Rug makers who work at home or in small studios tuft cut-pile rugs with a hand gun. The work is slow and tiring, and repeat designs come out uneven. They need a desktop gantry machine that tufts a design by itself with one needle, row by row and in any direction, into cloth stretched on a frame. Owners start it, change yarn and clear lint themselves.

The firm also wants a smaller machine for 500 x 500 mm of work that shares its parts and can be lengthened later. We plan 500 machines a year. It is a mid-priced product: cost matters, but not ahead of a clean pile. The maker assembles in a small workshop with ordinary machine tools. It can buy from the trade's usual suppliers of castings, sheet metal, profiles, plastics, rubber, gears, machined parts, heat treatment, electronics and catalogue parts.

| Need | Target or limit |
|---|---|
| Work area | 500 x 1,000 mm |
| Stitch rate | 500 to 800 a minute |
| Pile; yarn | 14 to 16 mm, cut; yarn up to 5 mm |
| Force to pierce the backing | 25 N |
| Position | within 0.5 mm |
| Moves between rows | 150 mm/s |
| Space, moving parts included | 1,100 wide, 1,450 deep, 950 mm high |
| Mass with cloth frame | 25 kg |
| Yarn supply | carries a 1 kg cone; reports a break or snag |
| Power | outside adapter, 24 V, 120 W |
| Safety | emergency stop cuts power to all motors |
| Cloth frame (existing) | slides in from the front; 14 mm thick, for a 698 mm opening; rear bar drops over two 3 mm pegs 500 mm apart |
| Surroundings | indoors, dry, much lint |

**Design reasoning**

**What a stitch asks of the machine**

At 800 stitches a minute a stitch takes 75 ms. A row fed at 70 mm/s then has a stitch every 5.25 mm. Three load cases matter:

- The needle pushes 25 N into the cloth, and the head is pushed up by as much.
- The gantry, about 9.6 kg by estimate, and the 1 kg cone reverse between rows.
- The carriage reverses sideways on top of tall uprights.

**Feed steadily, or stop for each stitch?**

Needle and scissors are in the cloth for about 234° of each crank turn, which leaves 26 ms. Moving 5.25 mm from rest to rest in that time takes 4 × 0.00525 ÷ 0.026² = 31 m/s², or over 300 N on the gantry. That would need far larger motors. So gantry and carriage feed steadily, and the cloth gives 0.65 × 5.25 = 3.4 mm, as it does under a hand gun.

**Choices that set the layout**

| Question | Chosen | Rejected, and why |
|---|---|---|
| Long travel | Module 1 racks | Belts: each base length needs its own. Here two short racks a side lengthen the small machine |
| Driving both ends | One motor and a cross shaft | Two motors: if one loses steps, the gantry skews, as its wheels are 94 mm apart on a 754 mm span |
| Needle drive | Brushed 540 motor, geared 17:147 | NEMA 17 direct: its 0.42 N m at standstill only equals the peak need, and falls with speed |
| Row direction | The whole head turns | A fixed head: the yarn enters behind the needle, so the needle's back must lead |

**A base that can grow**

Each rail is one extruded section with the V-wheel tracks, the rack's seat and a ledge for the cloth frame. It ends at 720 mm. An extension takes it to 1,220 mm, with a splice bar inside and two dowels to keep the tracks in line. One dowel sits in a hole and the other in a slot, so any extension fits any rail of its side. Without extensions the rear member moves forward 498 mm, which leaves 1,035 − 498 = 537 mm of travel.

The front member is 6 mm lower than the ledges, so the frame slides in over it. One 204-tooth rack serves both rails and the beam.

**Uprights that step forward**

The needle works 115 mm ahead of the beam. The gantry's wheels stand 43 and 137 mm ahead of it, so the needle's push falls between them. The lower wheels are on eccentrics outside the uprights, where they can be set with the cover off.

**Five driven axes**

| Axis | Needs | Motor and reduction give | Bearings and structure |
|---|---|---|---|
| Gantry | 10.6 kg × 1.5 m/s² = 16 N, plus friction | 0.55 N m × 2 ÷ 9 mm = 122 N at standstill; about 35 N at speed, to be tested | Eight V-wheels. Cross shaft 10 mm: 0.32 N m over 800 mm lets the far pinion lag 0.03 mm |
| Carriage | 4.1 kg × 1.5 m/s² = 6 N, plus friction | 0.42 N m ÷ 13 mm = 32 N at standstill; about 16 N at speed, to be tested | Four V-wheels; weight of lift and head, 24 N × 115 mm ÷ 60 mm = 46 N across the tracks |
| Lift | 25 N, 0.03 N m at 30 % efficiency | 0.42 N m on a Tr8 x 2 screw | Four ball bushes: 25 N × 87 ÷ 40 ÷ 2 = 27 N each, rated 274 N |
| Swivel | 1.1 kg × (30 mm)² × 12.6 rad/s ÷ 0.05 s = 0.25 N m, plus friction | 0.42 × 3 = 1.26 N m at standstill; about 0.6 N m at speed, to be tested | A 6810 and a 6802 bearing, 206 mm apart |
| Crank | 25 N × 16 mm = 0.40 N m peak; 25 N × 21 mm ÷ 2π = 0.08 N m mean | about 0.57 N m peak, 0.215 N m steady, to be tested | Two flanged 688 bearings |

The carriage pinion has 26 teeth because its motor hangs under the beam's shelf. A pitch radius under 11.7 mm would put the motor into the shelf.

**Needle and scissors from one crank**

The needle has a 32 mm stroke and goes 21 mm under the foot's sole. Its end is a channel that holds the cloth open. The scissors have a 44 mm stroke, follow 45° later and pass down inside the channel to 25 mm. A fixed pin in a cam slot shuts the blades by 9° near the bottom and opens them on the way back, so they need no actuator.

Each slider runs on two long ball bushes. The link pulls 29 mm to one side of the needle: 25 N × 29 mm ÷ 2 ÷ 35 mm is about 10 N at each end of a bush, against a rating of 323 N.

**Yarn and leads into a turning head**

One bent tube leads from an eyelet in the shell to the back of the needle, so a wire threads the closed head. Yarn enters from the side and winds round the head. That limits the swivel to ±270°, and the controller must unwind it between motifs. Power passes through a slip ring above the hollow spindle.

Six cables run through the beam into a drag chain; three of them go on to the swivel motor's cover above the head. A wheel with two magnets, turned by the yarn, reports breaks and snags.

**Materials and processes at 500 a year**

| Family | Material | Process, and what it asks |
|---|---|---|
| Rails, cross members, beam | 6063-T6 | Extruded: features run the full length, screw ports are part of the section |
| Uprights, flat carriers | 6061-T6 | Laser-cut; only seats and dowel holes are bored or reamed |
| Lift, carriage and head blocks | 6061-T6 | Milled from plate, paired seats in one set-up |
| Racks, pinions | C45 | Hobbed or cut, blackened |
| Crank gear; its pinion | Acetal; brass | Turned and hobbed; the pair runs without an oil bath |
| Needle, blades | 420 stainless | Laser-cut, milled, hardened, ground |
| Foot, yarn tube, mast | 304 stainless | Bent, smooth for yarn |
| Ten covers and yarn parts | ABS | Injection moulded: even walls, 1° draft |

Motors, belts, pulleys, wheels, shielded bearings, ball bushes, rods, chain and switches are bought.

**Building it and keeping it running**

1. Screw the base together and fit the racks.
2. Roll beam, uprights and cross shaft on from the rear as one, then add the motor and its belt, push in the pinion cartridges from the sides and fit their belts.
3. Hang the lift housing on the beam and lock it from below with the rear plate.
4. Build and wire the head on the bench and lower it into its bearing. Fit the shelf and swivel motor over it.
5. Add chain, board, covers and yarn mast.

The head's lid comes off with five screws. Openings in the plate behind it admit oil and a brush.

**Check against the brief**

| Target | Verdict |
|---|---|
| 500 x 1,000 mm | Met: 527 x 1,035 mm of travel |
| 500 x 500 version | Met for travel, 537 mm. To be tested: on the short base the rear member's upper screws clamp the hollow rails without spacers |
| 800 stitches a minute | To be tested; the motor turns 800 × 147 ÷ 17 = 6,900 rpm of its 9,000 |
| Pile 14 to 16 mm | To be tested: it depends on where yarn lies in the scissors' V |
| Yarn of 5 mm | To be tested: eyelet and tube have a 5 mm bore and the needle's eye is 4 x 6 mm, so the thickest yarn must squeeze through |
| 25 N | To be tested: the bearings carry it easily, but the motor relies on its peak torque |
| 0.5 mm | To be tested. Carriage at 16 N: 0.12 backlash + 0.14 motor lag + 0.13 upright sway = 0.39 mm, before the cloth gives |
| 150 mm/s | To be tested; motors turn only 318 and 110 rpm |
| Space | Met: 953 x 1,291 x 855 mm over tray, moving carriage and yarn guide, within 1,100 x 1,450 x 950 mm |
| 25 kg | Not shown: base about 10 kg + gantry 9.6 kg = about 20 kg without the cloth frame, which leaves 5 kg for it. The buyer must give the frame's weight, and the machine is to be weighed |
| 1 kg cone | To be tested for the tray's sag; its two M4 screws share 10 N × 81 ÷ 10 mm = 81 N |
| Break or snag report | To be tested |
| 24 V, 120 W | To be tested: the needle may take 3.2 A, which leaves 1.8 A for the rest |
| Emergency stop | Met: it opens the motors' supply; the crank coasts to rest |
| Cloth frame | Met: 698 mm opening, 14 mm step, two 3 mm pegs 2 × 250 = 500 mm apart |
| Lint | To be tested: the ball bearings are shielded, the ball bushes have end seals and the racks' teeth point down, but nothing else is sealed |
| Cost | Not costed; the ten ABS moulds weigh most at this volume |

Weak spots that stay open:

- The steppers run without encoders, so lost steps go unseen until the next homing. Either the torque measured at speed leaves a margin over the load, or encoders must be added.
- The sliders are not balanced. Each 100 g on the scissors pulls 0.1 × 0.022 × 83.8² × 1.34 = 21 N at full speed. Both sliders must be weighed and the head's shake worked out; if it costs too much of the 0.5 mm, the crank needs counterweights.
- Nothing feeds or brakes the yarn. If the pile comes out uneven in trials, the yarn guide must get a brake.

design.py (build123d, millimetres) builds the pieces and their assembly, and ends with product, the parts list, where each made piece names the folder of its shop programs. Its other words: bodies: what moves as one, the first standing still; joins: how the copies of a body hold; joints: a tree, each at 0 in the pose drawn; loops: pins that close a linkage; couples: gears, screws, belts and cables; followers: pushed along until they touch; cables: drawn only; order: each copy with the way it comes from, and how far; show: about six seconds of the product at work; pushed: stays until it is moved on; carries: the load of its use; yearly: how many are made in a year; spec: the ratings, loads, sizes and flows of such a product; drives: what moves each axis; tools: tool points with their payload. Part 1 of 5:

FILE: design.py
"""Desktop rug tufting gantry on its extended base: 500 x 1000 mm of work, one cut-pile needle."""
import math
from collections import namedtuple

from build123d import *


X, Y, Z = Vector(1, 0, 0), Vector(0, 1, 0), Vector(0, 0, 1)
RIGHT, LEFT = 1, -1
SIDES = (RIGHT, LEFT)

# ---------------------------------------------------------------- shop standards
THREAD_PITCH = {2: 0.4, 2.5: 0.45, 3: 0.5, 4: 0.7, 5: 0.8}
CLEARANCE = {2.5: 2.9, 3: 3.4, 3.5: 3.9, 4: 4.5, 5: 5.5}
COUNTERBORE = {3: 6, 3.5: 8, 4: 8}
COUNTERSINK = {3: 6.8}
LEAD_IN = 0.3  # chamfer at seats, dowel holes and shaft ends
DRAFT = 1  # degrees, on moulded walls
PIN_DRAFT = 0.5  # degrees, on bosses and cored holes
SLOPE = math.tan(math.radians(DRAFT))
SHUT_OFF = 3  # degrees, on the edges of notches, where the halves of a mould shut on each other
SHUT_SLOPE = math.tan(math.radians(SHUT_OFF))
BOSSES = {2.9: (6.4, 4, 2.4, 11), 3.5: (7.4, 4.8, 2.8, 14)}  # for tapping screws: outside, mouth, pilot and its length
PORT_BOSS, PORT_CORE = 9, 4.2  # M5 screw ports of the extrusions
PORT_THREAD = 16
BACKLASH = 0.06
GRIP, PIN_GRIP = 0.012, 0.02  # what a seat is smaller than the bearing, and a hole than the dowel that is pressed in
G6 = {8: 0.01, 10: 0.01, 15: 0.012, 50: 0.017}  # what a journal is smaller than the bearing that slides on to it
COAT_ROOM = 0.02  # in a hole that slides on to a dowel after it is anodised
SLOT_ROOM, DOWEL_SLOT_L = 0.04, 5  # across and along the slot that takes the second of two dowels
GLUE_GAP = 0.03  # round a ball bush that is set in retaining compound on its rod

# ---------------------------------------------------------------- bought units
BALL_BEARINGS = {"6800": (10, 12.9, 19, 5), "6802": (15, 17.9, 24, 5), "688": (8, 10.6, 16, 5), "6810": (50, 55.2, 65, 7)}  # bore, inner ring, outside, width
FLANGE_688 = (18, 1.1)
Stepper = namedtuple("Stepper", "side length pitch hole deep pilot pilot_h shaft shaft_l flat_l front rear corner")
NEMA17 = Stepper(42.3, 40, 31, 3, 4.5, 22, 2, 5, 24, 15, 8, 9, 4.5)
NEMA23 = Stepper(56.4, 41, 47.14, 5.1, 5, 38.1, 1.6, 6.35, 21, 15, 5, 14, 4)
FLAT = 0.5  # depth of the flats that set screws bear on
WASHER_T, M3_SPACER = 0.5, 8
MOTOR_FLOAT = 1  # what the holes for a NEMA 17 face are oversize where the motor is shifted to tighten a belt
CAN_D, CAN_L, CAN_BOSS, CAN_BOSS_H, CAN_SCREWS, CAN_SHAFT, CAN_SHAFT_L, CAN_TAGS = 35.8, 50, 13, 4.5, 12.5, 3.175, 13, 6  # motor 540
BELT_PITCH, BELT_W, BELT_BACK, BELT_LAND, BELT_TOOTH = 2, 6, 0.376, 0.254, 0.7  # GT2
PULLEY_FACE, PULLEY_RIM = 7, 1
PULLEYS = {20: (16, 16, 7), 30: (22, 20, 7), 40: (28, 22, 7), 60: (42, 28, 6)}  # teeth: flange, hub, length of hub
PULLEY_L = 16
IDLER_D, IDLER_FLANGE, IDLER_W, IDLER_CORE = 12, 18, 8.5, 9  # smooth idler
WHEEL_D, WHEEL_W, WHEEL_TREAD, WHEEL_CORE = 24, 10.2, 5.8, 11  # V-wheel
GROOVE_W, GROOVE_DEEP = 9, 2  # its track, flanks at 45 degrees
WHEEL_RIDE = WHEEL_D / 2 - (GROOVE_W - WHEEL_TREAD) / 2  # from the track's face to the axle
WHEEL_PRELOAD = 0.03  # the lower wheels' eccentrics are turned until the tyres press in so far
WHEEL_SPACER, ECCENTRIC_D, ECCENTRIC_THROW = 6, 7.1, 0.8
SENSOR_L, SENSOR_PITCH, SENSOR_NUT = 24, 0.5, 2.7  # M5 proximity switch
BUSH_D, BUSH_L = 15, 24  # LM8UU
HEAD_BUSH_D, HEAD_BUSH_L = 12, 35  # LM6LUU
SMALL_DOWEL_D, SMALL_DOWEL_L = 3, 12
HEAD_CONNECTOR, MAST_CONNECTOR = (20, 10, 8), (18, 8, 6)  # mated: long, wide, high
SLEEVE_D, CABLE_TIE_W = 13, 3.6
EYELET_BORE, EYELET_D, EYELET_L = 5, 7, 3
CHAIN_PITCH, CHAIN_SIZE, CHAIN_SOLE, CHAIN_LINKS, CHAIN_BEND = 25, 18, 0.8, 15, (-2, 40)

# ---------------------------------------------------------------- base
BASE_L, JOINT_Y, EAR = 1220, 720, 3
FOOT_D, FOOT_H, FOOT_SEAT = 18, 10, 2.8
RAIL_X = 342  # inner face; the rail's own sizes count outward from it and up from its underside
RAIL_W, RAIL_H = 33, 80
LEDGE_W, LEDGE_Z = 7, 66  # carries the cloth frame
WEB_X = 12
SHOULDER_X, SHOULDER_Z, TOP_FLANGE, BOTTOM_FLANGE = 21, 70, 2, 5
RIB_Z, RIB_H, RIB_WALL, TRACK_X = 36, 15, 6, 23.5
RAIL_HOLLOW = ((2, 9), (3, 63.5))
CRUSH_HOLE = 8.2  # the cross members' screws clamp the inner wall through a sleeve
RIB_HOLLOW_H = 6
RAIL_SPANS = {"main": (EAR, JOINT_Y), "extension": (JOINT_Y, BASE_L)}
MODULE = 1
RACK_W, RACK_BACK, RACK_SCREW_Z, RACK_SINK = 8, 9, 5.1, 3.3  # flat bar 10 x 8; heights from the pitch line
RACK_GAP = 0.5  # over a rack, to set its mesh
LONG_RACK, SHORT_RACK = 204, 79  # teeth
RACK_SCREW_STEP = 45
RACK_SCREWS = {LONG_RACK: [-314, *(RACK_SCREW_STEP * (k - 6.5) for k in range(14)), 314], SHORT_RACK: [-118, -89, -45, 0, 45, 89, 118]}
TOOTH = math.pi * MODULE
RAIL_RACKS = [(LONG_RACK, JOINT_Y - LONG_RACK * TOOTH / 2), (SHORT_RACK, JOINT_Y + SHORT_RACK * TOOTH / 2), (SHORT_RACK, JOINT_Y + 1.5 * SHORT_RACK * TOOTH)]
RACK_Z = RAIL_H - TOP_FLANGE - RACK_GAP - RACK_BACK
HOME_SCREWS = (7, 49)  # targets of the gantry's home switch
FRONT_DEEP, FRONT_H, FRONT_PORT_Y, FRONT_PORTS = 20, 60, 12, (12, 51)
FRONT_NOTCH_R = 3.5
REAR_DEEP, REAR_PORT_Y, REAR_PORTS, REAR_LIP_H = 25, 10, (12, 57.5), 6
REAR_Y = BASE_L - REAR_DEEP
REAR_TAB = LEDGE_W - 0.5  # over a rail's ledge; it stops short of the rail, so that only the screwed face bears
MEMBER_WALL = 2
TIE_Y, TIE_SIZE = 707, 20
STOP_HOLES, STOP_SLEEVE = (14, TIE_Y, REAR_Y + REAR_PORT_Y), 6
RAIL_FOOT_X, RAIL_FEET, REAR_FOOT = 18, (15, TIE_Y), (335, 15)
SPLICE_W, SPLICE_H, SPLICE_L, SPLICE_Y = 6, 60, 120, 730
SPLICE_SCREWS = (-48, 5, 48)
JOINT_DOWELS = [(30, RIB_Z), (15, BOTTOM_FLANGE / 2)]  # keep the tracks of a rail and its extension in line
JOINT_SLOT_L, JOINT_SLOT_DEEP = 8, 4.15  # in an extension's underside, for the lower dowel
FRAME_PEG_X = 250  # the cloth frame's rear bar drops over two pegs on the rear member's lip
GUSSET_LEG, GUSSET_T, GUSSET_R, GUSSET_Z, GUSSET_FLANGE, GUSSET_GAP = 108, 2, 2, 57.5, 14, 30
GUSSET_SCREWS, GUSSET_SCREW_DROP, GUSSET_EYE, GUSSET_EYE_D = (38, 102), 7, (-67, -23), 4
SHORT_BASE_REAR_Y = 697  # where the rear member stands without the extension

# ---------------------------------------------------------------- gantry; y and z from the beam's axis, x outward from an upright's inner face
BEAM_Y, BEAM_Z, HALF_SPAN = 420, 288, 377
BEAM_W, BEAM_H, BEAM_WALL, BEAM_CHORD, BEAM_PORT_Z = 20, 60, 2, 9, 14
REBATE_Y, SHELF_Y, SHELF_T, SHELF_Z = 6, 33, 4, -20  # seat of the rack and tray of the drag chain
BEAM_DOWELS = [(-5.5, way * 24.5) for way in SIDES]  # clock each upright on the beam
BEAM_RACK_Z = SHELF_Z - RACK_GAP - RACK_BACK
CABLE_SLOT_X, CABLE_SLOT_Z, CABLE_SLOT_R = (-15, 25), (-11, 6), 4.5
UPRIGHT_T, CABLE_HOLE = 6, 16
UPRIGHT_FRONT, UPRIGHT_BACK = -104, 20
UPRIGHT = [(UPRIGHT_BACK, 30, 8), (UPRIGHT_FRONT, 30, 8), (UPRIGHT_FRONT, -159, 20), (-152, -191, 20),
           (-152, -269, 8), (-28, -269, 8), (-28, -229, 20), (UPRIGHT_BACK, -193, 20)]  # y, z, radius
TRACK_Z = FOOT_H + RIB_Z - BEAM_Z
WHEEL_X = RAIL_X + TRACK_X - HALF_SPAN
GANTRY_WHEELS_Y = (-137, -43)
GANTRY_WHEELS_Z = (TRACK_Z + RIB_H / 2 + WHEEL_RIDE, TRACK_Z - RIB_H / 2 - WHEEL_RIDE)
SHAFT_D, CROSS_SHAFT, SHAFT_END, SHAFT_HOLE = 10, (-1, -121), 40, 14
PINION_TEETH, PINION_SHOULDER = 18, 12.5
PINION = (-87, FOOT_H + RACK_Z - PINION_TEETH * MODULE / 2 - BEAM_Z)
PINION_X = RAIL_X + SHOULDER_X - HALF_SPAN
HOUSING_D, HOUSING_L, HOUSING_X, HOUSING_FLANGE, HOUSING_FLANGE_T, HOUSING_PCD = 24, 23, -1, 44, 5, 34
HOUSING_SCREWS = (30, 150, 270)  # degrees
RING = 1  # distance ring between a bearing and what turns with it
SIDE_PULLEY, SIDE_PULLEY_X, SIDE_BELT = 30, HOUSING_X + HOUSING_L + RING, 160  # teeth
IDLER_AT, IDLER_ARM, IDLER_BLOCK = 45, 14, (25, 10, 24)  # from the pinion along its belt; the block swings about its screw
MOTOR_PULLEY, SHAFT_PULLEY, MOTOR_BELT = 20, 40, 92  # teeth
MOTOR_LEAN = 36  # degrees from the vertical, from the cross shaft to the motor
MOUNT_SIZE, MOUNT_R, MOUNT_H, MOUNT_MOUTH, MOUNT_SLOT = 56, 4, 19, 30, 3
MOUNT_CORNERS = ((-1, -1), (-1, 1), (1, 1))
HOME_SENSOR = (-142, FOOT_H + RACK_Z + RACK_SCREW_Z - BEAM_Z)
COVER_DEPTH, COVER_WALL, COVER_EDGE = {RIGHT: 45, LEFT: 39}, 2.5, 3
COVER_GROOVE, COVER_RELIEF = (12, 16.5), 0.6
COVER_STRIPE = [(-54, -163), (-112, -215), (-112, -254), (-43, -254), (-43, -205), (-19, -176)]
COVER_SCREWS = [(-99, 20), (-99, -89), (-65, -194), (14, -154), (14, -90), (14, 20)]  # the lowest boss stands inside the side belt's loop
VENT_D, VENT_FIRST, VENT_STEP, VENT_COUNT = 2.5, (-81.3, -39.4), (5.4, 5), (15, 11)
MOTOR_WINDOW, STRIPE_GAP = 60, 8
SOCKET_X, DC_SOCKET_Z, USB_SOCKET_Z = 28, -72, -48  # in the back of the right cover
STOP_Y, STOP_Z, MUSHROOM_D, MUSHROOM_Z = -36.5, -90, 30, (15, 27)  # the emergency stop stands out of the left cover's side, by the start button
BUTTON_X, BUTTON_Z, LAMP_X, LAMP_Z = 16, -68, 15, -37
SPARE_HOLES = [(15, -36.5), (15, -63.5)]
BOARD_Y, BOARD_Z, BOARD_T, STANDOFF = (-93, 9), (-38, 26), 1.6, 8
BOARD_NOTCH = (19, 20)  # for the cables from the beam
BOARD_PLUGS = {"swivel": (-28, 21), "lift": (-45, 21), "carriage": (-62, 21), "gantry": (-50, -33), "needle": (-24, -20), "head switches": (-31, -10), "carriage home": (-77, 21),
               "yarn": (-64, -33), "panel": (-78, -33), "gantry home": (-80, -24), "usb": (-35, -33), "stop": (-21, -33), "power": (-6, -33)}
BOARD_SCREWS = [(-89, -34), (-89, 22), (-12, 22), (5, -34)]
TRAY_Y, TRAY_Z, TRAY_X, TRAY_W, TRAY_H, TRAY_WALL = -57, 32, (-133, 12), 60, 14.5, 2.5
TRAY_LEG, TRAY_LEG_FOOT, TRAY_RIB, TRAY_SCREW_Y, TRAY_SCREW_Z = 19, 8, 2, 19, -12
TRAY_BOSS_D, TRAY_SEAT = 9.5, 4.5  # round each screw, with a rib over it
PEG_X, PEG_D, PEG_H, PEG_HOLE, DISH_D, DISH_DEEP = -81, (28, 23), 70, 8, 54, 0.6
MAST_X, MAST_Y, MAST_Z, MAST_D, MAST_WALL, MAST_H, MAST_R, MAST_TURN = -342, 20, 2, 8, 1.5, 540, 20, 217
CLAMP_W, CLAMP_DEEP, CLAMP_R, CLAMP_Z, CLAMP_SCREW_X, CLAMP_SCREW_Z, CLAMP_GRUBS = 48, 30, 2, (-3, 30), 16, 24.5, (6, 16)
CLAMP_SINK = 18
LEAD_HOLE, LEAD_HOLE_Z, MAST_LEAD_X, BUMPER_LEAD_X = 6, -7, -306, -358  # in the back of the beam
MAST_CONNECTOR_X = -324  # on the beam's tray
GUIDE_AT, GUIDE_D, GUIDE_L, GUIDE_WALL, GUIDE_SOCKET = 85, 50, 43, 2.5, 18
GUIDE_PLATE_D, GUIDE_PLATE_T, GUIDE_FLOOR, MAGNET_R = 46.8, 3, GUIDE_L - 2, 9
GUIDE_CAP_D, GUIDE_CAP_T, GUIDE_GAP, GUIDE_POST = 40, 2, 6, (2, 7)
PULSE_WHEEL_D, PULSE_GROOVE_D, PULSE_AXLE = 34, 25, 6  # takes yarn of 5
BUMPER_X, BUMPER_DEEP, BUMPER_H, BUMPER_SCREWS = (-338, -321), 18, 19, (-333.5, -325.5)
BUMPER_SENSOR, BUMPER_SENSOR_TIP, BUMPER_SINK = (18, -34), BUMPER_X[1] + 0.3, 9
CARRIAGE_STOP = (297, 18)  # under the beam's tray
CHAIN_Y, CHAIN_START, CHAIN_END_L = 14.5 + CHAIN_SIZE / 2, 75, {"moving": 53, "fixed": 32}
CHAIN_FIXED_PIN = 54
CHAIN_SCREWS = (5, 11)  # from the tail of an end bracket

# ---------------------------------------------------------------- carriage; from the beam's axis at the carriage's middle
CARRIAGE_X, CARRIAGE_W = -46, 80
SLIDEWAY_Y, SLIDEWAY_Z = (-38, -11.5), (-144, 53)
POCKET_W, POCKET_Y, POCKET_Z, POCKET_R = 74, -17.5, (-132, 33), 5.5
LIFT_Y, LIFT_ROD_X, LIFT_ROD_D = -28, 21, 8
LEAD, LEAD_SCREW_Z = 2, (-163, 77)
KNOB_D, KNOB_L = 19, 19
CARRIAGE_WHEEL_X, CARRIAGE_WHEEL_Z = 27, BEAM_H / 2 + WHEEL_RIDE
BLOCK_W, BLOCK_Y, BLOCK_Z = 72, (-39, -18.5), (-57, 7)
BLOCK_SCREW_X, BLOCK_SCREWS_Z = 32, (0, -15, -35, -50)
NUT_D, NUT_FLANGE, NUT_SCREW_X = 10.2, 3.5, 8
LIFT_SENSOR, LIFT_SENSOR_TIP = (-11.5, -22.7), 27.8
REAR_PLATE_Y, REAR_PLATE_Z, INSIDE_W = (15.5, 20.5), (-79, -21), 75.8
PILLAR_X, PILLAR_Z, PILLAR_WASHER = 30, -71, 2
CARRIAGE_PINION, CARRIAGE_PINION_Y, CARRIAGE_HUB = 26, (6.5, 13.5), (14, 8)
CARRIAGE_MOTOR_Z = BEAM_RACK_Z - CARRIAGE_PINION * MODULE / 2
TOP_PLATE_T, TOP_PLATE_Y, TOP_PLATE_NARROW = 6, (-35.5, 62), 73
TOP_PLATE_SCREWS = [(side * 32.5, y) for side in SIDES for y in (-30, -18)]
LIFT_BELT, LIFT_RING = 85, 7  # teeth; sleeve under the pulley
LIFT_PULLEY_Z = SLIDEWAY_Z[1] + FLANGE_688[1] + LIFT_RING
THIN_WALL = 2
CAP_Y, CAP_H, CAP_R, CAP_NOTCH, CAP_SCREW_Y = (-38, 14.3), 36, 10, (56, -33.5), -11
HOOD_Y, HOOD_Z, HOOD_R = (14.5, 64), (-84, 89), 12
HOOD_SLOT_Y, HOOD_SLOT_Z, HOOD_NOTCH = 35, (-23, 4), (14, 58)
HOOD_SCREW_Z = {RIGHT: -50, LEFT: BUMPER_SENSOR[1]}

# ---------------------------------------------------------------- lift and head; from the swivel's axis at the top of the lower plate
SWIVEL_Y, SWIVEL_Z = -115, -130  # from the beam's axis
BACK_Y, BACK_RECESS, BACK_RECESS_Z = (68, 76), 1.5, (9, 192)
LOWER_T, LOWER_BORE = 12, 61
DECK_Z, DECK_FRONT, DECK_R = (200, 210), -24, 8  # the shelf that carries the swivel's motor
DECK_RELIEF_D = 22
BACK_SCREW_X, BACK_SINK, BACK_DOWEL_X, DOWEL_D, DOWEL_L = 24, 4.4, 33, 4, 16
SWIVEL_PULLEY, SWIVEL_BELT = 60, 88  # teeth
SWIVEL_PLATE_T, SWIVEL_EAR, SWIVEL_EAR_W, SWIVEL_SLIDE = 3, (25.5, 32), 8, (-4, 0.5)  # the motor slides in to take its belt, and out to tighten it
SLIP_RING_D, SLIP_RING_Z, SLIP_RING_ROTOR, SLIP_RING_HOLE = 12.4, (-3, 18), (5, 12), 16  # from the shelf's top
HEAD_CONNECTOR_AT = (24, 4)
SWIVEL_SENSOR, SWIVEL_SENSOR_TIP = (-21, -13.5), 190.4
BONNET_W, BONNET_Y, BONNET_H, BONNET_R, BONNET_HOLE, SLEEVE_Y = 76, (-21, 71), 66, 8, 14, 4
BONNET_COLLAR = (18, 1.5)  # round the sleeve
BONNET_SCREWS = [(side * 31, 47) for side in SIDES]  # a driver reaches them behind the head
BONNET_SINK = 7  # counterbores under the shelf
SHELL_W, SHELL_Y, SHELL_Z, SEAM_Y, LID_R, SHELL_R = 75, (-52, 41), (3, 184), -24, 15, 3
LID_SCREWS = [(-3, 176), (-28, 176), (28, 111), (28, 12), (-28, 12)]
SHELL_SCREWS = [(0, 109), (-12, 176), (12, 176)]
WELL_D, WELL_BOSS = 6.2, 9  # the wells that the shell's screws sit in
SHELL_STRIPE, STRIPE_DEEP = [(-22, 6), (-4, 6), (-4, 66), (20, 92), (20, 181), (-0.5, 181), (-0.5, 107), (-22, 84)], 0.4
ROUND_CAP_D, ROUND_CAP_H, ROUND_CAP_WALL, SNAP = 55, 6, 1.5, 0.5
ROUND_HOLE, TAIL_SLOT = 44, 20  # under the cap: its spigot passes between the motor and the crank's pin, and a slot runs out to the seam
YARN_EYE = (20, 46)
CARRIER_T, CARRIER_W, CARRIER_Z = 4, 66, (7, 181)
CARRIER_SCREWS = [(-6, 109), (6, 109), (-11, 176), (11, 176)]
FRAME_W, FRAME_DEEP, FRAME_Z, WINDOW_W, WINDOW_Z, WINDOW_R = 36, 48, (101, 180), 26, (116, 173), 5.5
NEEDLE_MOTOR_X, NEEDLE_MOTOR_Z = -15, 154
GEAR_MODULE, MOTOR_PINION, CRANK_GEAR, MOTOR_PINION_W, CRANK_T = 0.5, 17, 147, 7, 5
CRANK_Z = NEEDLE_MOTOR_Z - GEAR_MODULE * (MOTOR_PINION + CRANK_GEAR) / 2
CRANK_D, CRANK_X = 8, FRAME_W / 2 + FLANGE_688[1] + RING
CRANK_FLANGE_D, CRANK_FLANGE_T, GEAR_PCD, GEAR_SCREWS = 28, 2.5, 21, (60, 180, 290)  # unevenly spaced, so that the gear goes on only in time
NEEDLE_THROW, SCISSOR_THROW, LINK_L = 16, 22, 64
NEEDLE_ANGLE, SCISSOR_LAG, PARK_ANGLE = -82, 45, -115  # degrees from the needle's lowest point; parked, both tools are out of the cloth and the eye is bare
PIN_BUSH_D, PIN_BUSH_L, PIN_FLANGE, PIN_WASHER, BALL_W, ROD_END_L = 6, CRANK_T - 0.2, (9, 0.6), 1, 6, 21
LINK_X = CRANK_X + CRANK_T + PIN_WASHER + BALL_W / 2
CRANK_SENSOR_Z, CRANK_SENSOR_TIP = 127, 19.4
ARM_HUB, FLAG_R, FLAG = 9, 21, (-75, 45)  # degrees from the pin; the arm covers its switch while both tools are out of the cloth
HEAD_ROD_D, HEAD_ROD_X, HEAD_ROD_Y, HEAD_ROD_Z = 6, 12, 13, (-1, 109)
WRIST_SPACER, SLIDER_R, SLIDER_Z = 7, 6, (-7, HEAD_BUSH_L - 7)  # heights of slider, needle and scissors count from the link's lower ball
SLIDER_BOSS = LINK_X - BALL_W / 2 - WRIST_SPACER - HEAD_ROD_X
SLIDER_X, SLIDER_W = (HEAD_ROD_X - SLIDER_BOSS, HEAD_ROD_X + SLIDER_BOSS), 2 * (HEAD_ROD_Y + SLIDER_BOSS)
TOOL_Y, TOOL_ARM_X, TOOL_ARM_Y, TOOL_SCREWS = 3.4, -4.2, (2.4, 9), (10, 22)  # a tool's tang lies in a groove of its slider's arm
TANG_W, TANG_Z, SHANK_W, SHANK_T = 6, (SLIDER_Z[0] - 0.5, 26), 7.6, 2.4
NEEDLE_T, NEEDLE_L, NEEDLE_POINT, CHANNEL_W, CHANNEL_L = 6, 102, 8, 6, 23  # the point goes 21 under the sole
NEEDLE_EYE, NEEDLE_EYE_UP = (4, 6), 11  # from the point; the eye's upper end carries the yarn 7 under the sole
TROUGH_DEEP, TROUGH_END = 0.7, -16  # clears the trip pin
NEEDLE_BEVELS, NEEDLE_TIP = (8, 17), (1.2, 1.6)  # back and front: degrees, and where they end over the needle's back
SHEAR_Y = SHANK_T - TOOL_Y
BLADE_T, BLADE_PIVOT, BLADE_BEVEL, BLADE_SHUT = 1.5, 68, 50, 9
JAW_W, JAW_L, JAW_OPEN, JAW_CROTCH, JAW_POINT, JAW_STEP = 5.4, 32, 4.4, 8, 4, -6  # the tips go 25 under the sole, for a pile of 14 to 16
NECK_W, NECK_Y, RELIEF_Y = 4.2, (6, 8.5), (-18, -4)  # the moving blade is waisted, so that it swings inside the needle's channel
PIVOT_D, PIVOT_THREAD, PIVOT_HEAD, PIVOT_PLAY, SPRING_ROOM = 3, 2, (5, 2), 0.04, 0.6
CAM_SLOT_W, CAM_WEB, CAM_RAMP, CAM_R, CAM_OVERRUN, CAM_CLEAR_W = 3.3, 1.8, 48, 8, 0.5, 4  # shuts the scissors in the last 12 of their stroke
TRIP_Z, TRIP_PIN, TRIP_BLOCK_W, TRIP_BLOCK_Y, TRIP_BLOCK_H = 13, (3, 24), 16, (-23, -4.5), 8  # the pin is pressed in flush with the block's front
NOSE_FLANGE, NOSE_DECK_D, NOSE_TOP, NOSE_BORE, NOSE_SKIRT = (54, 2), 48, 9, 26, -12
DECK_SCREW_X, DECK_SCREW_Y = 4.5, 20
LUG_Y, LUG_END, PRESSER_W, PRESSER_T, PRESSER_R = (14, 19.5), -34, 16, 1.5, 2
PRESSER_TOP, SOLE_Z, SOLE_HALF, PRESSER_SLOPE, PRESSER_SLOT, PRESSER_SCREWS = -13, -48, 7, 35, (9, 22, 2.5), (-19, -29)
TUBE_D, TUBE_WALL, TUBE_R, TUBE_Y = 7, 1, 14, 9.3
TUBE_WAY = [(0, TUBE_Y, 2), (0, TUBE_Y, 17), (0, 28, 43), (-32.4, *YARN_EYE)]  # from behind the needle, round the scissors' slider, to the shell's eyelet
BRACKET_W, BRACKET_Y, BRACKET_SCREW_X = (12, 20), (4, 16.5, 23.5), 6.5
SPINDLE_FLANGE, SPINDLE_BORE, SPINDLE_SPIGOT, SPINDLE_SCREWS = (34, 4), 8, (12, 2), 9

# ---------------------------------------------------------------- travel from this pose
GANTRY_RANGE, CARRIAGE_RANGE, LIFT_RANGE, SWIVEL_RANGE = [-230, 805], [-231, 296], [-25, 20], [-270, 270]  # the controller's limits; the foot meets the cloth at a lift of -20


# ================================================================ sketching and hole helpers
def aim(at, way, across=None):
    """The place whose z runs along way, with its x along across."""
    return Plane(origin=Vector(at), z_dir=Vector(way), x_dir=across).location


def front(y):
    """Sketch plane seen from the front, at y: x across, z up; it extrudes toward -y."""
    return Plane.XZ.offset(-y)


def both(size):
    return (-size / 2, size / 2)


def middle(span):
    return (span[0] + span[1]) / 2


def extent(span):
    return span[1] - span[0]


def journal(bore):
    return bore - G6[bore]


def polar(r, degrees):
    return r * math.cos(math.radians(degrees)), r * math.sin(math.radians(degrees))


def patch(u, v, radius=0, mode=Mode.ADD):
    """A rectangle between two spans, in the open sketch."""
    with Locations((middle(u), middle(v))):
        if radius:
            RectangleRounded(abs(extent(u)), abs(extent(v)), radius, mode=mode)
        else:
            Rectangle(abs(extent(u)), abs(extent(v)), mode=mode)


def slab(x, y, z, mode=Mode.ADD):
    """A box between three spans, in the open part."""
    with Locations((middle(x), middle(y), middle(z))):
        Box(abs(extent(x)), abs(extent(y)), abs(extent(z)), mode=mode)


def post(d, z, mode=Mode.ADD, at=(0, 0)):
    """An upright cylinder over the span z, in the open part."""
    with Locations((*at, middle(z))):
        Cylinder(d / 2, abs(extent(z)), mode=mode)


def outline(corners, plane=Plane.XY):
    """A sketch through corners (u, v) or (u, v, radius)."""
    area = sum(a[0] * b[1] - b[0] * a[1] for a, b in zip(corners, [*corners[1:], corners[0]]))
    with BuildSketch(plane) as sketch:
        Polygon(*[c[:2] for c in (corners if area > 0 else corners[::-1])], align=None)
        for u, v, radius in (c for c in corners if len(c) > 2 and c[2]):
            fillet(sketch.vertices().sort_by_distance((u, v, 0))[0], radius)
    return sketch.sketch


def inset(corners, by, least=1):
    """The counter-clockwise outline through corners (u, v, radius), moved inward."""
    moved = []
    for before, here, after in zip([corners[-1], *corners], corners, [*corners[1:], corners[0]]):
        a, b = (Vector(*here[:2]) - Vector(*before[:2])).normalized(), (Vector(*after[:2]) - Vector(*here[:2])).normalized()
        spot = Vector(*here[:2]) + Z.cross(a + b) * (by / (1 + a.dot(b)))
        moved.append((spot.X, spot.Y, here[2] and max(here[2] - math.copysign(1, a.cross(b).Z) * by, least)))
    return moved


def half_section(outside, inside=()):
    """Half the section of a turned piece: both contours as (radius, z), from its lower end up."""
    inside = inside or [(0, outside[0][1]), (0, outside[-1][1])]
    return outline([*outside, *inside[::-1]], Plane.XZ)


def hexagon(across_flats, z, mode=Mode.ADD):
    with BuildSketch(Plane.XY.offset(z[0])) as sketch:
        RegularPolygon(across_flats / 2, 6, major_radius=False)
    extrude(sketch.sketch, extent(z), mode=mode)


Bore = namedtuple("Bore", "kind at along d depth blind head lead pitch", defaults=(False, None, 0, 0))


def drilled(at, along, d, depth):
    return Bore("drill", Vector(at), along, d, depth)


def cleared(at, along, m, depth, sunk=0):
    """Clearance hole for a screw, with a counterbore if its head is sunk."""
    return Bore("drill", Vector(at), along, CLEARANCE[m], depth, head=(COUNTERBORE[m], sunk) if sunk else None)


def countersunk(at, along, m, depth):
    return Bore("drill", Vector(at), along, CLEARANCE[m], depth, lead=(COUNTERSINK[m] - CLEARANCE[m]) / 2)


def tapped(at, along, m, depth, blind=False, pitch=0):
    return Bore("tap", Vector(at), along, m, depth, blind, pitch=pitch or THREAD_PITCH[m])


def reamed(at, along, d, depth, blind=False):
    """H7, with a lead-in."""
    return Bore("ream", Vector(at), along, d, depth, blind, lead=LEAD_IN)


def dowelled(at, along, d, depth, lead=LEAD_IN):
    """H7 down to its floor, in the end of an extrusion."""
    return Bore("dowel", Vector(at), along, d, depth, True, lead=lead)


def bored(at, along, d, depth, blind=False):
    """H7 seat with a lead-in; a blind one has a flat shoulder."""
    return Bore("bore", Vector(at), along, d, depth, blind, lead=LEAD_IN)


def pilot(hole):
    """Diameter and depth of the drill that goes ahead of a tap or reamer."""
    if hole.kind == "tap":
        return round(hole.d - hole.pitch, 2), hole.depth + 3 * hole.pitch
    return round((hole.d - 0.2) * 20) / 20, hole.depth + 1


def drill(holes):
    """Cuts the holes in the open part."""
    cutters = []
    for hole in holes:
        r = hole.d / 2
        wall = [(hole.head[0] / 2, 0), (hole.head[0] / 2, hole.head[1]), (r, hole.head[1])] if hole.head else [(r + hole.lead, 0), (r, hole.lead)] if hole.lead else [(r, 0)]
        wall.append((r, hole.depth))
        if hole.blind and hole.kind in ("tap", "ream"):
            d, deep = pilot(hole)
            wall += [(d / 2, hole.depth), (d / 2, deep)]
        cutters.append(Solid.revolve(half_section(wall).face(), 360, Axis.Z).moved(aim(hole.at, hole.along)))
    add(cutters, mode=Mode.SUBTRACT)


def handed(holes, side):
    """The holes of a right-hand piece, for that side."""
    flip = lambda v: Vector(side * v.X, v.Y, v.Z)
    return [hole._replace(at=flip(hole.at), along=flip(hole.along)) for hole in holes]


def cored(d, height, place, mode=Mode.SUBTRACT, grows=False):
    """A core pin that is d across at its place and runs along that place's z."""
    change = height * math.tan(math.radians(PIN_DRAFT)) * (1 if grows else -1)
    with Locations(place):
        Cone(d / 2, d / 2 + change, height, align=(Align.CENTER, Align.CENTER, Align.MIN), mode=mode)


def wall_bosses(d, height, spots, body):
    """Bosses at places (origin, way up, way to the wall or None), each joined fully to the wall of that body."""
    with BuildPart() as bosses:
        for at, up, wall in spots:
            with BuildSketch(Plane(origin=at, x_dir=wall, z_dir=up)):
                if wall is None:
                    Circle(d / 2)
                else:
                    SlotCenterPoint((d / 2, 0), (0, 0), d)
            extrude(amount=height, taper=-PIN_DRAFT)
        add(body, mode=Mode.INTERSECT)
    return bosses.part


def boss_holes(screw, depth, places):
    """Cores the bosses. The way for the screw is open along its side, toward the place's x, so that a rib of the core carries the short pin of the pilot hole."""
    outside, mouth, hole, length = BOSSES[screw]
    for place in places:
        with BuildSketch(Plane(place)) as channel:
            Circle(mouth / 2)
            patch((0, outside), both(screw))
        extrude(channel.sketch, depth - length, taper=PIN_DRAFT, mode=Mode.SUBTRACT)
        cored(hole, length, place * Pos(0, 0, depth - length))


def gear_teeth(module, teeth, plane=Plane.XY):
    """Involute wheel of 20 degrees pressure angle; a tooth points along +x."""
    angle, pitch = math.radians(20), module * teeth / 2
    base, tip, root = pitch * math.cos(angle), pitch + module, pitch - 1.25 * module
    involute = lambda a: math.tan(a) - a
    half = lambda r: math.degrees((math.pi * module / 2 - BACKLASH) / (2 * pitch) + involute(angle) - involute(math.acos(min(base / r, 1))))
    flank = [max(base, root), (max(base, root) + tip) / 2, tip]
    edges = []
    for k in range(teeth):
        mid, step = 360 * k / teeth, 360 / teeth
        edges += [Edge.make_three_point_arc(*[polar(r, mid + way * half(r)) for r in flank]) for way in (-1, 1)]
        edges.append(Edge.make_line(polar(tip, mid - half(tip)), polar(tip, mid + half(tip))))
        edges.append(Edge.make_line(polar(root, mid + half(root)), polar(root, mid + step - half(root))))
        if root < base:
            edges += [Edge.make_line(polar(root, mid + way * half(root)), polar(base, mid + way * half(root))) for way in (-1, 1)]
    return plane * Face(Wire.combine(edges)[0])


def pitch_radius(teeth):
    return teeth * BELT_PITCH / (2 * math.pi)


def belt_centres(belt, first, second):
    """Distance between two pulleys that a belt of so many teeth fits."""
    r1, r2, centres = pitch_radius(first), pitch_radius(second), belt * BELT_PITCH / 3
    for _ in range(8):
        a = math.asin((r1 - r2) / centres)
        centres = (belt * BELT_PITCH - math.pi * (r1 + r2) - 2 * a * (r1 - r2)) / (2 * math.cos(a))
    return centres


def crank_way(degrees):
    """From the crank's axis toward a pin that has turned so far past its lowest point."""
    return Vector(0, math.sin(math.radians(degrees)), -math.cos(math.radians(degrees)))


def slider_height(throw, degrees):
    pin = crank_way(degrees) * throw
    return CRANK_Z + pin.Z - math.sqrt(LINK_L**2 - pin.Y**2)


GANTRY_MOTOR = tuple(a + b for a, b in zip(CROSS_SHAFT, polar(belt_centres(MOTOR_BELT, MOTOR_PULLEY, SHAFT_PULLEY), 90 + MOTOR_LEAN)))
LIFT_MOTOR_Y = LIFT_Y + belt_centres(LIFT_BELT, MOTOR_PULLEY, MOTOR_PULLEY)
SWIVEL_MOTOR_Y = belt_centres(SWIVEL_BELT, MOTOR_PULLEY, SWIVEL_PULLEY)
NEMA17_SCREWS = [(u * NEMA17.pitch / 2, v * NEMA17.pitch / 2) for u in SIDES for v in SIDES]


# ================================================================ base
def track(centre, face, inward):
    """Corners of a V-wheel's groove in a face, from left to right."""
    floor = GROOVE_W / 2 - GROOVE_DEEP
    return [(centre - GROOVE_W / 2, face), (centre - floor, face + inward * GROOVE_DEEP), (centre + floor, face + inward * GROOVE_DEEP), (centre + GROOVE_W / 2, face)]


def rail_section():
    low, high, under = RIB_Z - RIB_H / 2, RIB_Z + RIB_H / 2, RAIL_H - TOP_FLANGE
    with BuildSketch() as section:
        add(outline([(0, 0), (RAIL_W, 0, 0.5), (RAIL_W, BOTTOM_FLANGE, 0.5), (WEB_X, BOTTOM_FLANGE, 1),
                     (WEB_X, low, 1), *track(TRACK_X, low, 1), (RAIL_W, low, 0.8), (RAIL_W, high, 0.8), *track(TRACK_X, high, -1)[::-1], (WEB_X, high, 1),
                     (WEB_X, SHOULDER_Z, 1), (SHOULDER_X, SHOULDER_Z, 0.5), (SHOULDER_X, under), (RAIL_W, under, 0.5), (RAIL_W, RAIL_H, 0.5),
                     (LEDGE_W, RAIL_H, 0.5), (LEDGE_W, LEDGE_Z), (0, LEDGE_Z, 0.5)]))
        patch(*RAIL_HOLLOW, mode=Mode.SUBTRACT)
        patch((WEB_X, RAIL_W - RIB_WALL), (RIB_Z - RIB_HOLLOW_H / 2, RIB_Z + RIB_HOLLOW_H / 2), 1, Mode.SUBTRACT)
        add(outline([(23, BOTTOM_FLANGE), (24, BOTTOM_FLANGE - 1), (28, BOTTOM_FLANGE - 1), (29, BOTTOM_FLANGE)]), mode=Mode.SUBTRACT)  # flute in the bottom flange
        add(outline([(0, 58), (0.5, 58.5), (0, 59)]), mode=Mode.SUBTRACT)  # line under the ledge
    return section.sketch


RAIL_MEMBER_SCREWS = [*((FRONT_PORT_Y, z) for z in FRONT_PORTS), (TIE_Y, REAR_PORTS[0]), *((REAR_Y + REAR_PORT_Y, z) for z in REAR_PORTS)]
SPLICE_SIDE_SCREW = (TIE_Y, REAR_PORTS[1])
RAIL_RACK_SCREWS = [centre + y for teeth, centre in RAIL_RACKS for y in RACK_SCREWS[teeth]]
SPLICE_X = RAIL_HOLLOW[0][1] - SPLICE_W / 2
RAIL_HOLES = [
    *(tapped((SHOULDER_X, y, RACK_Z + RACK_SCREW_Z), -X, 3, 8.5, blind=True) for y in (*HOME_SCREWS, *RAIL_RACK_SCREWS)),
    *(cleared((WEB_X, y, z), -X, 5, WEB_X) for y, z in (*RAIL_MEMBER_SCREWS, SPLICE_SIDE_SCREW)),
    *(drilled((WEB_X, y, z), -X, CRUSH_HOLE, WEB_X - RAIL_HOLLOW[0][1]) for y, z in RAIL_MEMBER_SCREWS),
    *(tapped((RAIL_W, y, RIB_Z), -X, 5, RIB_WALL) for y in STOP_HOLES),
    *(tapped((WEB_X, corner - y, GUSSET_Z - GUSSET_SCREW_DROP), -X, 3, WEB_X) for corner in (SHORT_BASE_REAR_Y, REAR_Y) for y in GUSSET_SCREWS),
    *(tapped((RAIL_FOOT_X, y, 0), Z, 4, BOTTOM_FLANGE) for y in RAIL_FEET),
    *(cleared((SPLICE_X, SPLICE_Y + y, 0), Z, 3, RAIL_HOLLOW[1][0]) for y in SPLICE_SCREWS),
]


def rail_holes(span):
    start, end = RAIL_SPANS[span]
    way, grip, spots = (-Y, PIN_GRIP, JOINT_DOWELS) if span == "main" else (Y, -COAT_ROOM, JOINT_DOWELS[:1])
    dowels = [dowelled((x, JOINT_Y, z), way, SMALL_DOWEL_D - grip, SMALL_DOWEL_L / 2 + 1, lead=0.2) for x, z in spots]
    return [hole._replace(at=hole.at - Y * start) for hole in (*dowels, *(hole for hole in RAIL_HOLES if start < hole.at.Y < end))]


JOINT_SLOT = ([JOINT_DOWELS[1][0] + x for x in both(SMALL_DOWEL_D + SLOT_ROOM)], (-SMALL_DOWEL_D, JOINT_SLOT_L), (0, JOINT_SLOT_DEEP))


def make_rail(span, side):
    length = extent(RAIL_SPANS[span])
    with BuildPart() as rail:
        with BuildSketch(front(length)):
            add(rail_section())
        extrude(amount=length)
        drill(rail_holes(span))
        if span == "extension":  # the upper dowel places it; the lower one only keeps it upright
            with BuildSketch():
                patch(*JOINT_SLOT[:2], SMALL_DOWEL_D / 2)
            extrude(amount=JOINT_SLOT_DEEP, mode=Mode.SUBTRACT)
        if side == LEFT:
            mirror(about=Plane.YZ, mode=Mode.REPLACE)
    return rail.part


def screw_ports(spots, wall):
    """Screw ports in the open sketch, each tied by a web to the wall at u = wall."""
    for u, v in spots:
        patch((u, wall), (v - 1.5, v + 1.5))
        with Locations((u, v)):
            Circle(PORT_BOSS / 2)
            Circle(PORT_CORE / 2, mode=Mode.SUBTRACT)


def port_threads(half_length, spots, depth=PORT_THREAD):
    return [tapped((side * half_length, y, z), X * -side, 5, depth) for side in SIDES for y, z in spots]


def front_section():
    with BuildSketch() as section:
        add(outline([(0, 0, 0.5), (FRONT_DEEP, 0, 0.5), (FRONT_DEEP, FRONT_H, 0.5), (EAR, FRONT_H), (EAR, RAIL_H), (0, RAIL_H, 0.5)]))
        patch((EAR, FRONT_DEEP - MEMBER_WALL), (MEMBER_WALL, FRONT_H - MEMBER_WALL), 1, Mode.SUBTRACT)
        screw_ports([(FRONT_PORT_Y, z) for z in FRONT_PORTS], EAR)
    return section.sketch


FRONT_HOLES = port_threads(RAIL_X, [(FRONT_PORT_Y, z) for z in FRONT_PORTS])


def make_front_member():
    half = RAIL_X + RAIL_W
    with BuildPart() as member:
        with BuildSketch(Plane.YZ):
            add(front_section())
        extrude(amount=half, both=True)
        for side in SIDES:  # the front wall runs on as an ear that closes the rail
            slab((side * RAIL_X, side * half), (EAR, FRONT_DEEP), (0, RAIL_H), Mode.SUBTRACT)
        with BuildSketch(front(EAR)):  # the cloth frame slides in here
            patch(both(2 * (RAIL_X + LEDGE_W)), (FRONT_H, 2 * RAIL_H), FRONT_NOTCH_R)
        extrude(amount=EAR, mode=Mode.SUBTRACT)
        drill(FRONT_HOLES)
    return member.part


REAR_FLOOR, REAR_FACE = 4, 3  # walls that take threads


def rear_section():
    with BuildSketch() as section:
        add(outline([(0, 0, 0.5), (REAR_DEEP, 0, 0.5), (REAR_DEEP, RAIL_H, 0.5), (0, RAIL_H, 0.5), (0, LEDGE_Z), (-LEDGE_W, LEDGE_Z, 0.5),
                     (-LEDGE_W, LEDGE_Z - REAR_LIP_H, 0.5), (0, LEDGE_Z - REAR_LIP_H)]))
        patch((REAR_FACE, REAR_DEEP - MEMBER_WALL), (REAR_FLOOR, RAIL_H - MEMBER_WALL), 1, Mode.SUBTRACT)
        screw_ports([(REAR_PORT_Y, z) for z in REAR_PORTS], REAR_FACE)
    return section.sketch


REAR_HOLES = [
    *port_threads(RAIL_X, [(REAR_PORT_Y, z) for z in REAR_PORTS]),
    *(tapped((side * REAR_FOOT[0], REAR_FOOT[1], 0), Z, 4, REAR_FLOOR) for side in SIDES),
    *(tapped((RAIL_X - x, 0, GUSSET_Z - GUSSET_SCREW_DROP), Y, 3, REAR_FACE) for x in GUSSET_SCREWS),
    *(reamed((side * FRAME_PEG_X, -LEDGE_W / 2, LEDGE_Z), -Z, SMALL_DOWEL_D - PIN_GRIP, REAR_LIP_H) for side in SIDES),
]


def make_rear_member():
    with BuildPart() as member:
        with BuildSketch(Plane.YZ):
            add(rear_section())
        extrude(amount=RAIL_X + REAR_TAB, both=True)
        for side in SIDES:  # the ends lie on the rails' ledges
            slab((side * RAIL_X, side * (RAIL_X + REAR_TAB)), (-LEDGE_W, REAR_DEEP), (0, LEDGE_Z), Mode.SUBTRACT)
        drill(REAR_HOLES)
    return member.part


def tie_section():
    inner = TIE_SIZE / 2 - MEMBER_WALL
    with BuildSketch() as section:
        RectangleRounded(TIE_SIZE, TIE_SIZE, 1)
        RectangleRounded(2 * inner, 2 * inner, 1, mode=Mode.SUBTRACT)
        patch(both(6), (TIE_SIZE / 2 - 0.6, TIE_SIZE / 2), mode=Mode.SUBTRACT)  # flute along the top
        patch((-inner, 0), both(3))
        screw_ports([(0, 0)], inner)
    return section.sketch


TIE_HOLES = port_threads(RAIL_X, [(0, 0)])


def make_middle_tie():
    with BuildPart() as tie:
        with BuildSketch(Plane.YZ):
            add(tie_section())
        extrude(amount=RAIL_X, both=True)
        drill(TIE_HOLES)
    return tie.part


SPLICE_HOLES = [
    drilled((SPLICE_W / 2, TIE_Y - SPLICE_Y, REAR_PORTS[0] - RAIL_HOLLOW[1][0]), -X, CRUSH_HOLE, SPLICE_W),
    tapped((SPLICE_W / 2, TIE_Y - SPLICE_Y, REAR_PORTS[1] - RAIL_HOLLOW[1][0]), -X, 5, SPLICE_W),
    *(tapped((0, y, 0), Z, 3, 8.5, blind=True) for y in SPLICE_SCREWS),
]


def make_splice_bar():
    """Lies in the hollow of a rail and its extension"""
    with BuildPart() as bar:
        slab(both(SPLICE_W), both(SPLICE_L), (0, SPLICE_H))
        drill(SPLICE_HOLES)
    return bar.part


GUSSET_BEND = GUSSET_R + GUSSET_T
GUSSET_HOLES = [
    *(cleared((0, -y, -GUSSET_SCREW_DROP), -X, 3, GUSSET_T) for y in GUSSET_SCREWS),
    *(cleared((-x, 0, -GUSSET_SCREW_DROP), -Y, 3, GUSSET_T) for x in GUSSET_SCREWS),
]


def make_gusset():
    with BuildPart() as gusset:
        extrude(outline([(-GUSSET_BEND, -GUSSET_BEND), (-GUSSET_LEG, -GUSSET_BEND), (-GUSSET_BEND, -GUSSET_LEG)]), -GUSSET_T)
        for plane, way in ((front(-GUSSET_GAP), 1), (Plane.YZ.offset(-GUSSET_GAP), -1)):  # a flange for the rail and one for the rear member
            with BuildSketch(plane):
                with Locations((-GUSSET_BEND, -GUSSET_BEND)):
                    Circle(GUSSET_BEND)
                    Circle(GUSSET_R, mode=Mode.SUBTRACT)
                patch((-GUSSET_BEND, 0), (-GUSSET_BEND, 0), mode=Mode.INTERSECT)
                patch((-GUSSET_T, 0), (-GUSSET_FLANGE, -GUSSET_BEND))
            extrude(amount=way * (GUSSET_LEG - GUSSET_GAP))
        drill([*GUSSET_HOLES, drilled((*GUSSET_EYE, 0), -Z, GUSSET_EYE_D, GUSSET_T)])
    return gusset.part

def rack_holes(teeth):
    return [cleared((RACK_W, y, RACK_SCREW_Z), -X, 3, RACK_W, RACK_SINK) for y in RACK_SCREWS[teeth]]


def make_rack(teeth):
    """Teeth down, pitch line on z = 0. It ends in the middle of a gap, so that racks butt; a piece of rack held in the teeth of both sets their pitch while they are screwed."""
    flank, half = math.tan(math.radians(20)), teeth * TOOTH / 2
    tooth = [(way * (TOOTH / 4 - BACKLASH / 2 + z * flank), z) for way, z in ((-1, 1.25 * MODULE), (-1, -MODULE), (1, -MODULE), (1, 1.25 * MODULE))]
    edge = [((k + 0.5) * TOOTH - half + y, z) for k in range(teeth) for y, z in tooth]
    with BuildPart() as rack:
        extrude(outline([(-half, RACK_BACK), (-half, 1.25 * MODULE), *edge, (half, 1.25 * MODULE), (half, RACK_BACK)], Plane.YZ), RACK_W)
        drill(rack_holes(teeth))
    return rack.part


# ================================================================ gantry
def beam_section():
    w, h = BEAM_W / 2, BEAM_H / 2
    with BuildSketch() as section:
        add(outline([(-w, -h, 1), *track(0, -h, 1), (REBATE_Y, -h), (REBATE_Y, SHELF_Z), (SHELF_Y, SHELF_Z, 0.5), (SHELF_Y, SHELF_Z + SHELF_T, 0.5),
                     (w, SHELF_Z + SHELF_T, 1), (w, h, 1), *track(0, h, -1)[::-1], (-w, h, 1)]))
        patch(both(BEAM_W - 2 * BEAM_WALL), (SHELF_Z + SHELF_T, h - BEAM_CHORD), 1, Mode.SUBTRACT)  # cable duct
        for way in SIDES:
            patch(both(PORT_BOSS), (way * BEAM_PORT_Z, way * (h - BEAM_CHORD)))
            with Locations((0, way * BEAM_PORT_Z)):
                Circle(PORT_BOSS / 2)
                Circle(PORT_CORE / 2, mode=Mode.SUBTRACT)
    return section.sketch


CHAIN_FIXED_SCREWS = [CHAIN_FIXED_PIN - CHAIN_END_L["fixed"] + x for x in CHAIN_SCREWS]
BEAM_HOLES = [
    *port_threads(HALF_SPAN, [(0, way * BEAM_PORT_Z) for way in SIDES]),
    *(dowelled((side * HALF_SPAN, *spot), X * -side, DOWEL_D - PIN_GRIP, DOWEL_L - UPRIGHT_T + 1) for side in SIDES for spot in BEAM_DOWELS),
    *(tapped((x, REBATE_Y, BEAM_RACK_Z + RACK_SCREW_Z), -Y, 3, 8.5, blind=True) for x in (*RACK_SCREWS[LONG_RACK], *BUMPER_SCREWS)),
    *(tapped((MAST_X + way * CLAMP_SCREW_X, BEAM_W / 2, CLAMP_SCREW_Z), -Y, 4, 9.5, blind=True) for way in SIDES),
    *(tapped((x, CHAIN_Y, SHELF_Z + SHELF_T), -Z, 3, SHELF_T) for x in CHAIN_FIXED_SCREWS),
    tapped((*CARRIAGE_STOP, SHELF_Z), Z, 3, SHELF_T),
    *(drilled((x, BEAM_W / 2, LEAD_HOLE_Z), -Y, LEAD_HOLE, BEAM_WALL) for x in (MAST_LEAD_X, BUMPER_LEAD_X)),
    drilled((BUMPER_LEAD_X, BUMPER_SENSOR[0], SHELF_Z + SHELF_T), -Z, LEAD_HOLE, SHELF_T),
]


def make_beam():
    with BuildPart() as beam:
        with BuildSketch(Plane.YZ):
            add(beam_section())
        extrude(amount=HALF_SPAN, both=True)
        with BuildSketch(front(BEAM_W / 2)):  # the cables leave for the drag chain
            patch(CABLE_SLOT_X, CABLE_SLOT_Z, CABLE_SLOT_R)
        extrude(amount=BEAM_WALL, mode=Mode.SUBTRACT)
        drill(BEAM_HOLES)
    return beam.part


HOUSING_SPOTS = [tuple(a + b for a, b in zip(PINION, polar(HOUSING_PCD / 2, turn))) for turn in HOUSING_SCREWS]
MOUNT_SPOTS = [(GANTRY_MOTOR[0] + u * NEMA23.pitch / 2, GANTRY_MOTOR[1] + v * NEMA23.pitch / 2) for u, v in MOUNT_CORNERS]
BELT_RUN = (Vector(*CROSS_SHAFT) - Vector(*PINION)).normalized()
IDLER, IDLER_PIVOT = (tuple(Vector(*PINION) + BELT_RUN * far + BELT_RUN.cross(Z) * (pitch_radius(SIDE_PULLEY) + BELT_BACK + IDLER_D / 2))[:2] for far in (IDLER_AT, IDLER_AT - IDLER_ARM))


def upright_cutouts(side):
    """Openings that need no fit: y, z and diameter."""
    spots = [(0, 0, CABLE_HOLE), (*CROSS_SHAFT, SHAFT_HOLE)]
    return spots + ([(*GANTRY_MOTOR, 10)] if side == RIGHT else [])


def upright_holes(side):
    face = lambda spot: (UPRIGHT_T, *spot)
    holes = [
        bored(face(CROSS_SHAFT), -X, BALL_BEARINGS["6800"][2] - GRIP, BALL_BEARINGS["6800"][3], blind=True),
        bored(face(PINION), -X, HOUSING_D, UPRIGHT_T),
        *(tapped(face(spot), -X, 4, UPRIGHT_T) for spot in (*HOUSING_SPOTS, IDLER_PIVOT)),
        *(cleared(face((0, way * BEAM_PORT_Z)), -X, 5, UPRIGHT_T) for way in SIDES),
        reamed(face(BEAM_DOWELS[0]), -X, DOWEL_D, UPRIGHT_T),
        *(drilled(face((y, GANTRY_WHEELS_Z[0])), -X, 5.1, UPRIGHT_T) for y in GANTRY_WHEELS_Y),
        *(drilled(face((y + ECCENTRIC_THROW, GANTRY_WHEELS_Z[1])), -X, ECCENTRIC_D + 0.1, UPRIGHT_T) for y in GANTRY_WHEELS_Y),
        *(drilled(face(spot), -X, 3.2, UPRIGHT_T) for spot in COVER_SCREWS),
    ]
    if side == RIGHT:
        return holes + [tapped(face(HOME_SENSOR), -X, 5, UPRIGHT_T, pitch=SENSOR_PITCH), *(tapped(face(spot), -X, 3, UPRIGHT_T) for spot in BOARD_SCREWS)]
    return holes + [*(drilled(face(spot), -X, 4, UPRIGHT_T) for spot in SPARE_HOLES),
                    *(tapped(face((TRAY_Y + way * TRAY_SCREW_Y, TRAY_Z + TRAY_SCREW_Z)), -X, 4, UPRIGHT_T) for way in SIDES)]


def upright_blank(side):
    with BuildSketch() as blank:
        add(outline(UPRIGHT))
        for y, z, d in upright_cutouts(side):
            with Locations((y, z)):
                Circle(d / 2, mode=Mode.SUBTRACT)
        if side == RIGHT:
            with Locations(*MOUNT_SPOTS):  # the motor slides to tighten its belt
                SlotCenterToCenter(MOUNT_SLOT, CLEARANCE[4], rotation=90 + MOTOR_LEAN, mode=Mode.SUBTRACT)
    return blank.sketch


UPRIGHT_SLOT = ([BEAM_DOWELS[1][0] + y for y in both(DOWEL_D + SLOT_ROOM)], [BEAM_DOWELS[1][1] + z for z in both(DOWEL_SLOT_L)])


def make_upright(side):
    with BuildPart() as upright:
        with BuildSketch(Plane.YZ):
            add(upright_blank(side))
        extrude(amount=UPRIGHT_T)
        drill(upright_holes(side))
        with BuildSketch(Plane.YZ):  # the upper dowel places it on the beam; the lower one only clocks it
            patch(*UPRIGHT_SLOT, DOWEL_D / 2)
        extrude(amount=UPRIGHT_T, mode=Mode.SUBTRACT)
        if side == LEFT:
            mirror(about=Plane.YZ, mode=Mode.REPLACE)
    return upright.part


def on_cover_wall(edge, x, z):
    """A point on the drafted front or back wall of a right-hand cover, and the way out of it."""
    way = 1 if edge == UPRIGHT_BACK else -1
    return Vector(x, edge - way * x * SLOPE, z), Vector(SLOPE, way, 0).normalized()


COVER_FITTINGS = {"power": (*on_cover_wall(UPRIGHT_BACK, SOCKET_X, DC_SOCKET_Z), 12.2, COVER_WALL), "usb": (*on_cover_wall(UPRIGHT_BACK, SOCKET_X, USB_SOCKET_Z), 12.2, COVER_WALL),
                  "button": (*on_cover_wall(UPRIGHT_FRONT, BUTTON_X, BUTTON_Z), 8.2, COVER_WALL), "lamp": (*on_cover_wall(UPRIGHT_FRONT, LAMP_X, LAMP_Z), 3.1, COVER_WALL),
                  "stop": (Vector(COVER_DEPTH[LEFT] - COVER_RELIEF / 2, STOP_Y, STOP_Z), X, 16.2, COVER_WALL - COVER_RELIEF / 2)}  # place, way out, hole, wall


def cover_holes(side):
    names = ("power", "usb") if side == RIGHT else ("button", "lamp", "stop")
    return [drilled(at + out * 0.1, -out, d, wall + 0.2) for at, out, d, wall in (COVER_FITTINGS[name] for name in names)]


def cover_body(side, wall=0):
    """The outside of a side cover, or with wall the room in it."""
    with BuildPart() as body:
        extrude(outline(inset(UPRIGHT, wall), Plane.YZ), COVER_DEPTH[side] - wall, taper=DRAFT)
        fillet(body.faces().sort_by(Axis.X)[-1].edges(), max(COVER_EDGE - wall, 1))
    return body.part


def make_side_cover(side, drilled_out=True):
    depth = COVER_DEPTH[side]
    with BuildPart() as cover:
        add(cover_body(side))
        add(cover_body(side, COVER_WALL), mode=Mode.SUBTRACT)
        with BuildSketch(Plane.YZ.offset(depth)):  # a groove round the panel and a stripe down it
            add(outline(inset(UPRIGHT, COVER_GROOVE[0], 3)))
            add(outline(inset(UPRIGHT, COVER_GROOVE[1], 1.5)), mode=Mode.SUBTRACT)
        extrude(amount=-COVER_RELIEF, mode=Mode.SUBTRACT)
        top = GANTRY_MOTOR[1] - MOTOR_WINDOW / 2 - STRIPE_GAP if side == RIGHT else UPRIGHT[0][1] - COVER_GROOVE[1] + 1
        extrude(outline([(COVER_STRIPE[0][0], top), *COVER_STRIPE, (COVER_STRIPE[-1][0], top)], Plane.YZ.offset(depth)), -COVER_RELIEF / 2, mode=Mode.SUBTRACT)
        walls = {COVER_SCREWS[0][0]: -Y, COVER_SCREWS[-1][0]: Y}
        add(wall_bosses(BOSSES[2.9][0], depth, [((0, y, z), X, walls.get(y)) for y, z in COVER_SCREWS], cover_body(side, COVER_WALL / 2)))
        boss_holes(2.9, depth - COVER_WALL - 1, [aim((0, y, z), X, -walls.get(y, Z)) for y, z in COVER_SCREWS])
        if side == RIGHT:
            vents = [(VENT_FIRST[0] + i * VENT_STEP[0], VENT_FIRST[1] + j * VENT_STEP[1]) for i in range(VENT_COUNT[0]) for j in range(VENT_COUNT[1])]
            with BuildSketch(Plane.YZ.offset(depth)):
                with Locations(*[spot for spot in vents if max(abs(a - b) for a, b in zip(spot, GANTRY_MOTOR)) > MOTOR_WINDOW / 2 + VENT_D]):
                    Circle(VENT_D / 2)
                with Locations(GANTRY_MOTOR):  # the motor's tail stands out in the air
                    RectangleRounded(MOTOR_WINDOW, MOTOR_WINDOW, 4)
            extrude(amount=-COVER_WALL, mode=Mode.SUBTRACT)
        if drilled_out:
            drill(cover_holes(side))
        if side == LEFT:
            mirror(about=Plane.YZ, mode=Mode.REPLACE)
    return cover.part


SHAFT_FLATS = (UPRIGHT_T + RING + 9, SHAFT_END - 8)  # under the pulleys' hubs


def make_cross_shaft():
    half, r = HALF_SPAN + SHAFT_END, journal(SHAFT_D) / 2
    with BuildPart() as shaft:
        revolve(half_section([(r - LEAD_IN, -half), (r, LEAD_IN - half), (r, half - LEAD_IN), (r - LEAD_IN, half)]), Axis.Z)
        for side in SIDES:
            slab((SHAFT_D / 2 - FLAT, r), both(SHAFT_D), [side * (HALF_SPAN + x) for x in SHAFT_FLATS], Mode.SUBTRACT)
    return shaft.part


PINION_TIP, PINION_JOURNAL = (PINION_TEETH + 2) * MODULE / 2, journal(SHAFT_D) / 2
PINION_SHAFT = [(PINION_TIP, 0), (PINION_TIP, RACK_W), (PINION_SHOULDER / 2, RACK_W), (PINION_SHOULDER / 2, HOUSING_X - PINION_X), (PINION_JOURNAL, HOUSING_X - PINION_X),
                (PINION_JOURNAL, SHAFT_END - PINION_X - 0.5), (PINION_JOURNAL - 0.5, SHAFT_END - PINION_X)]
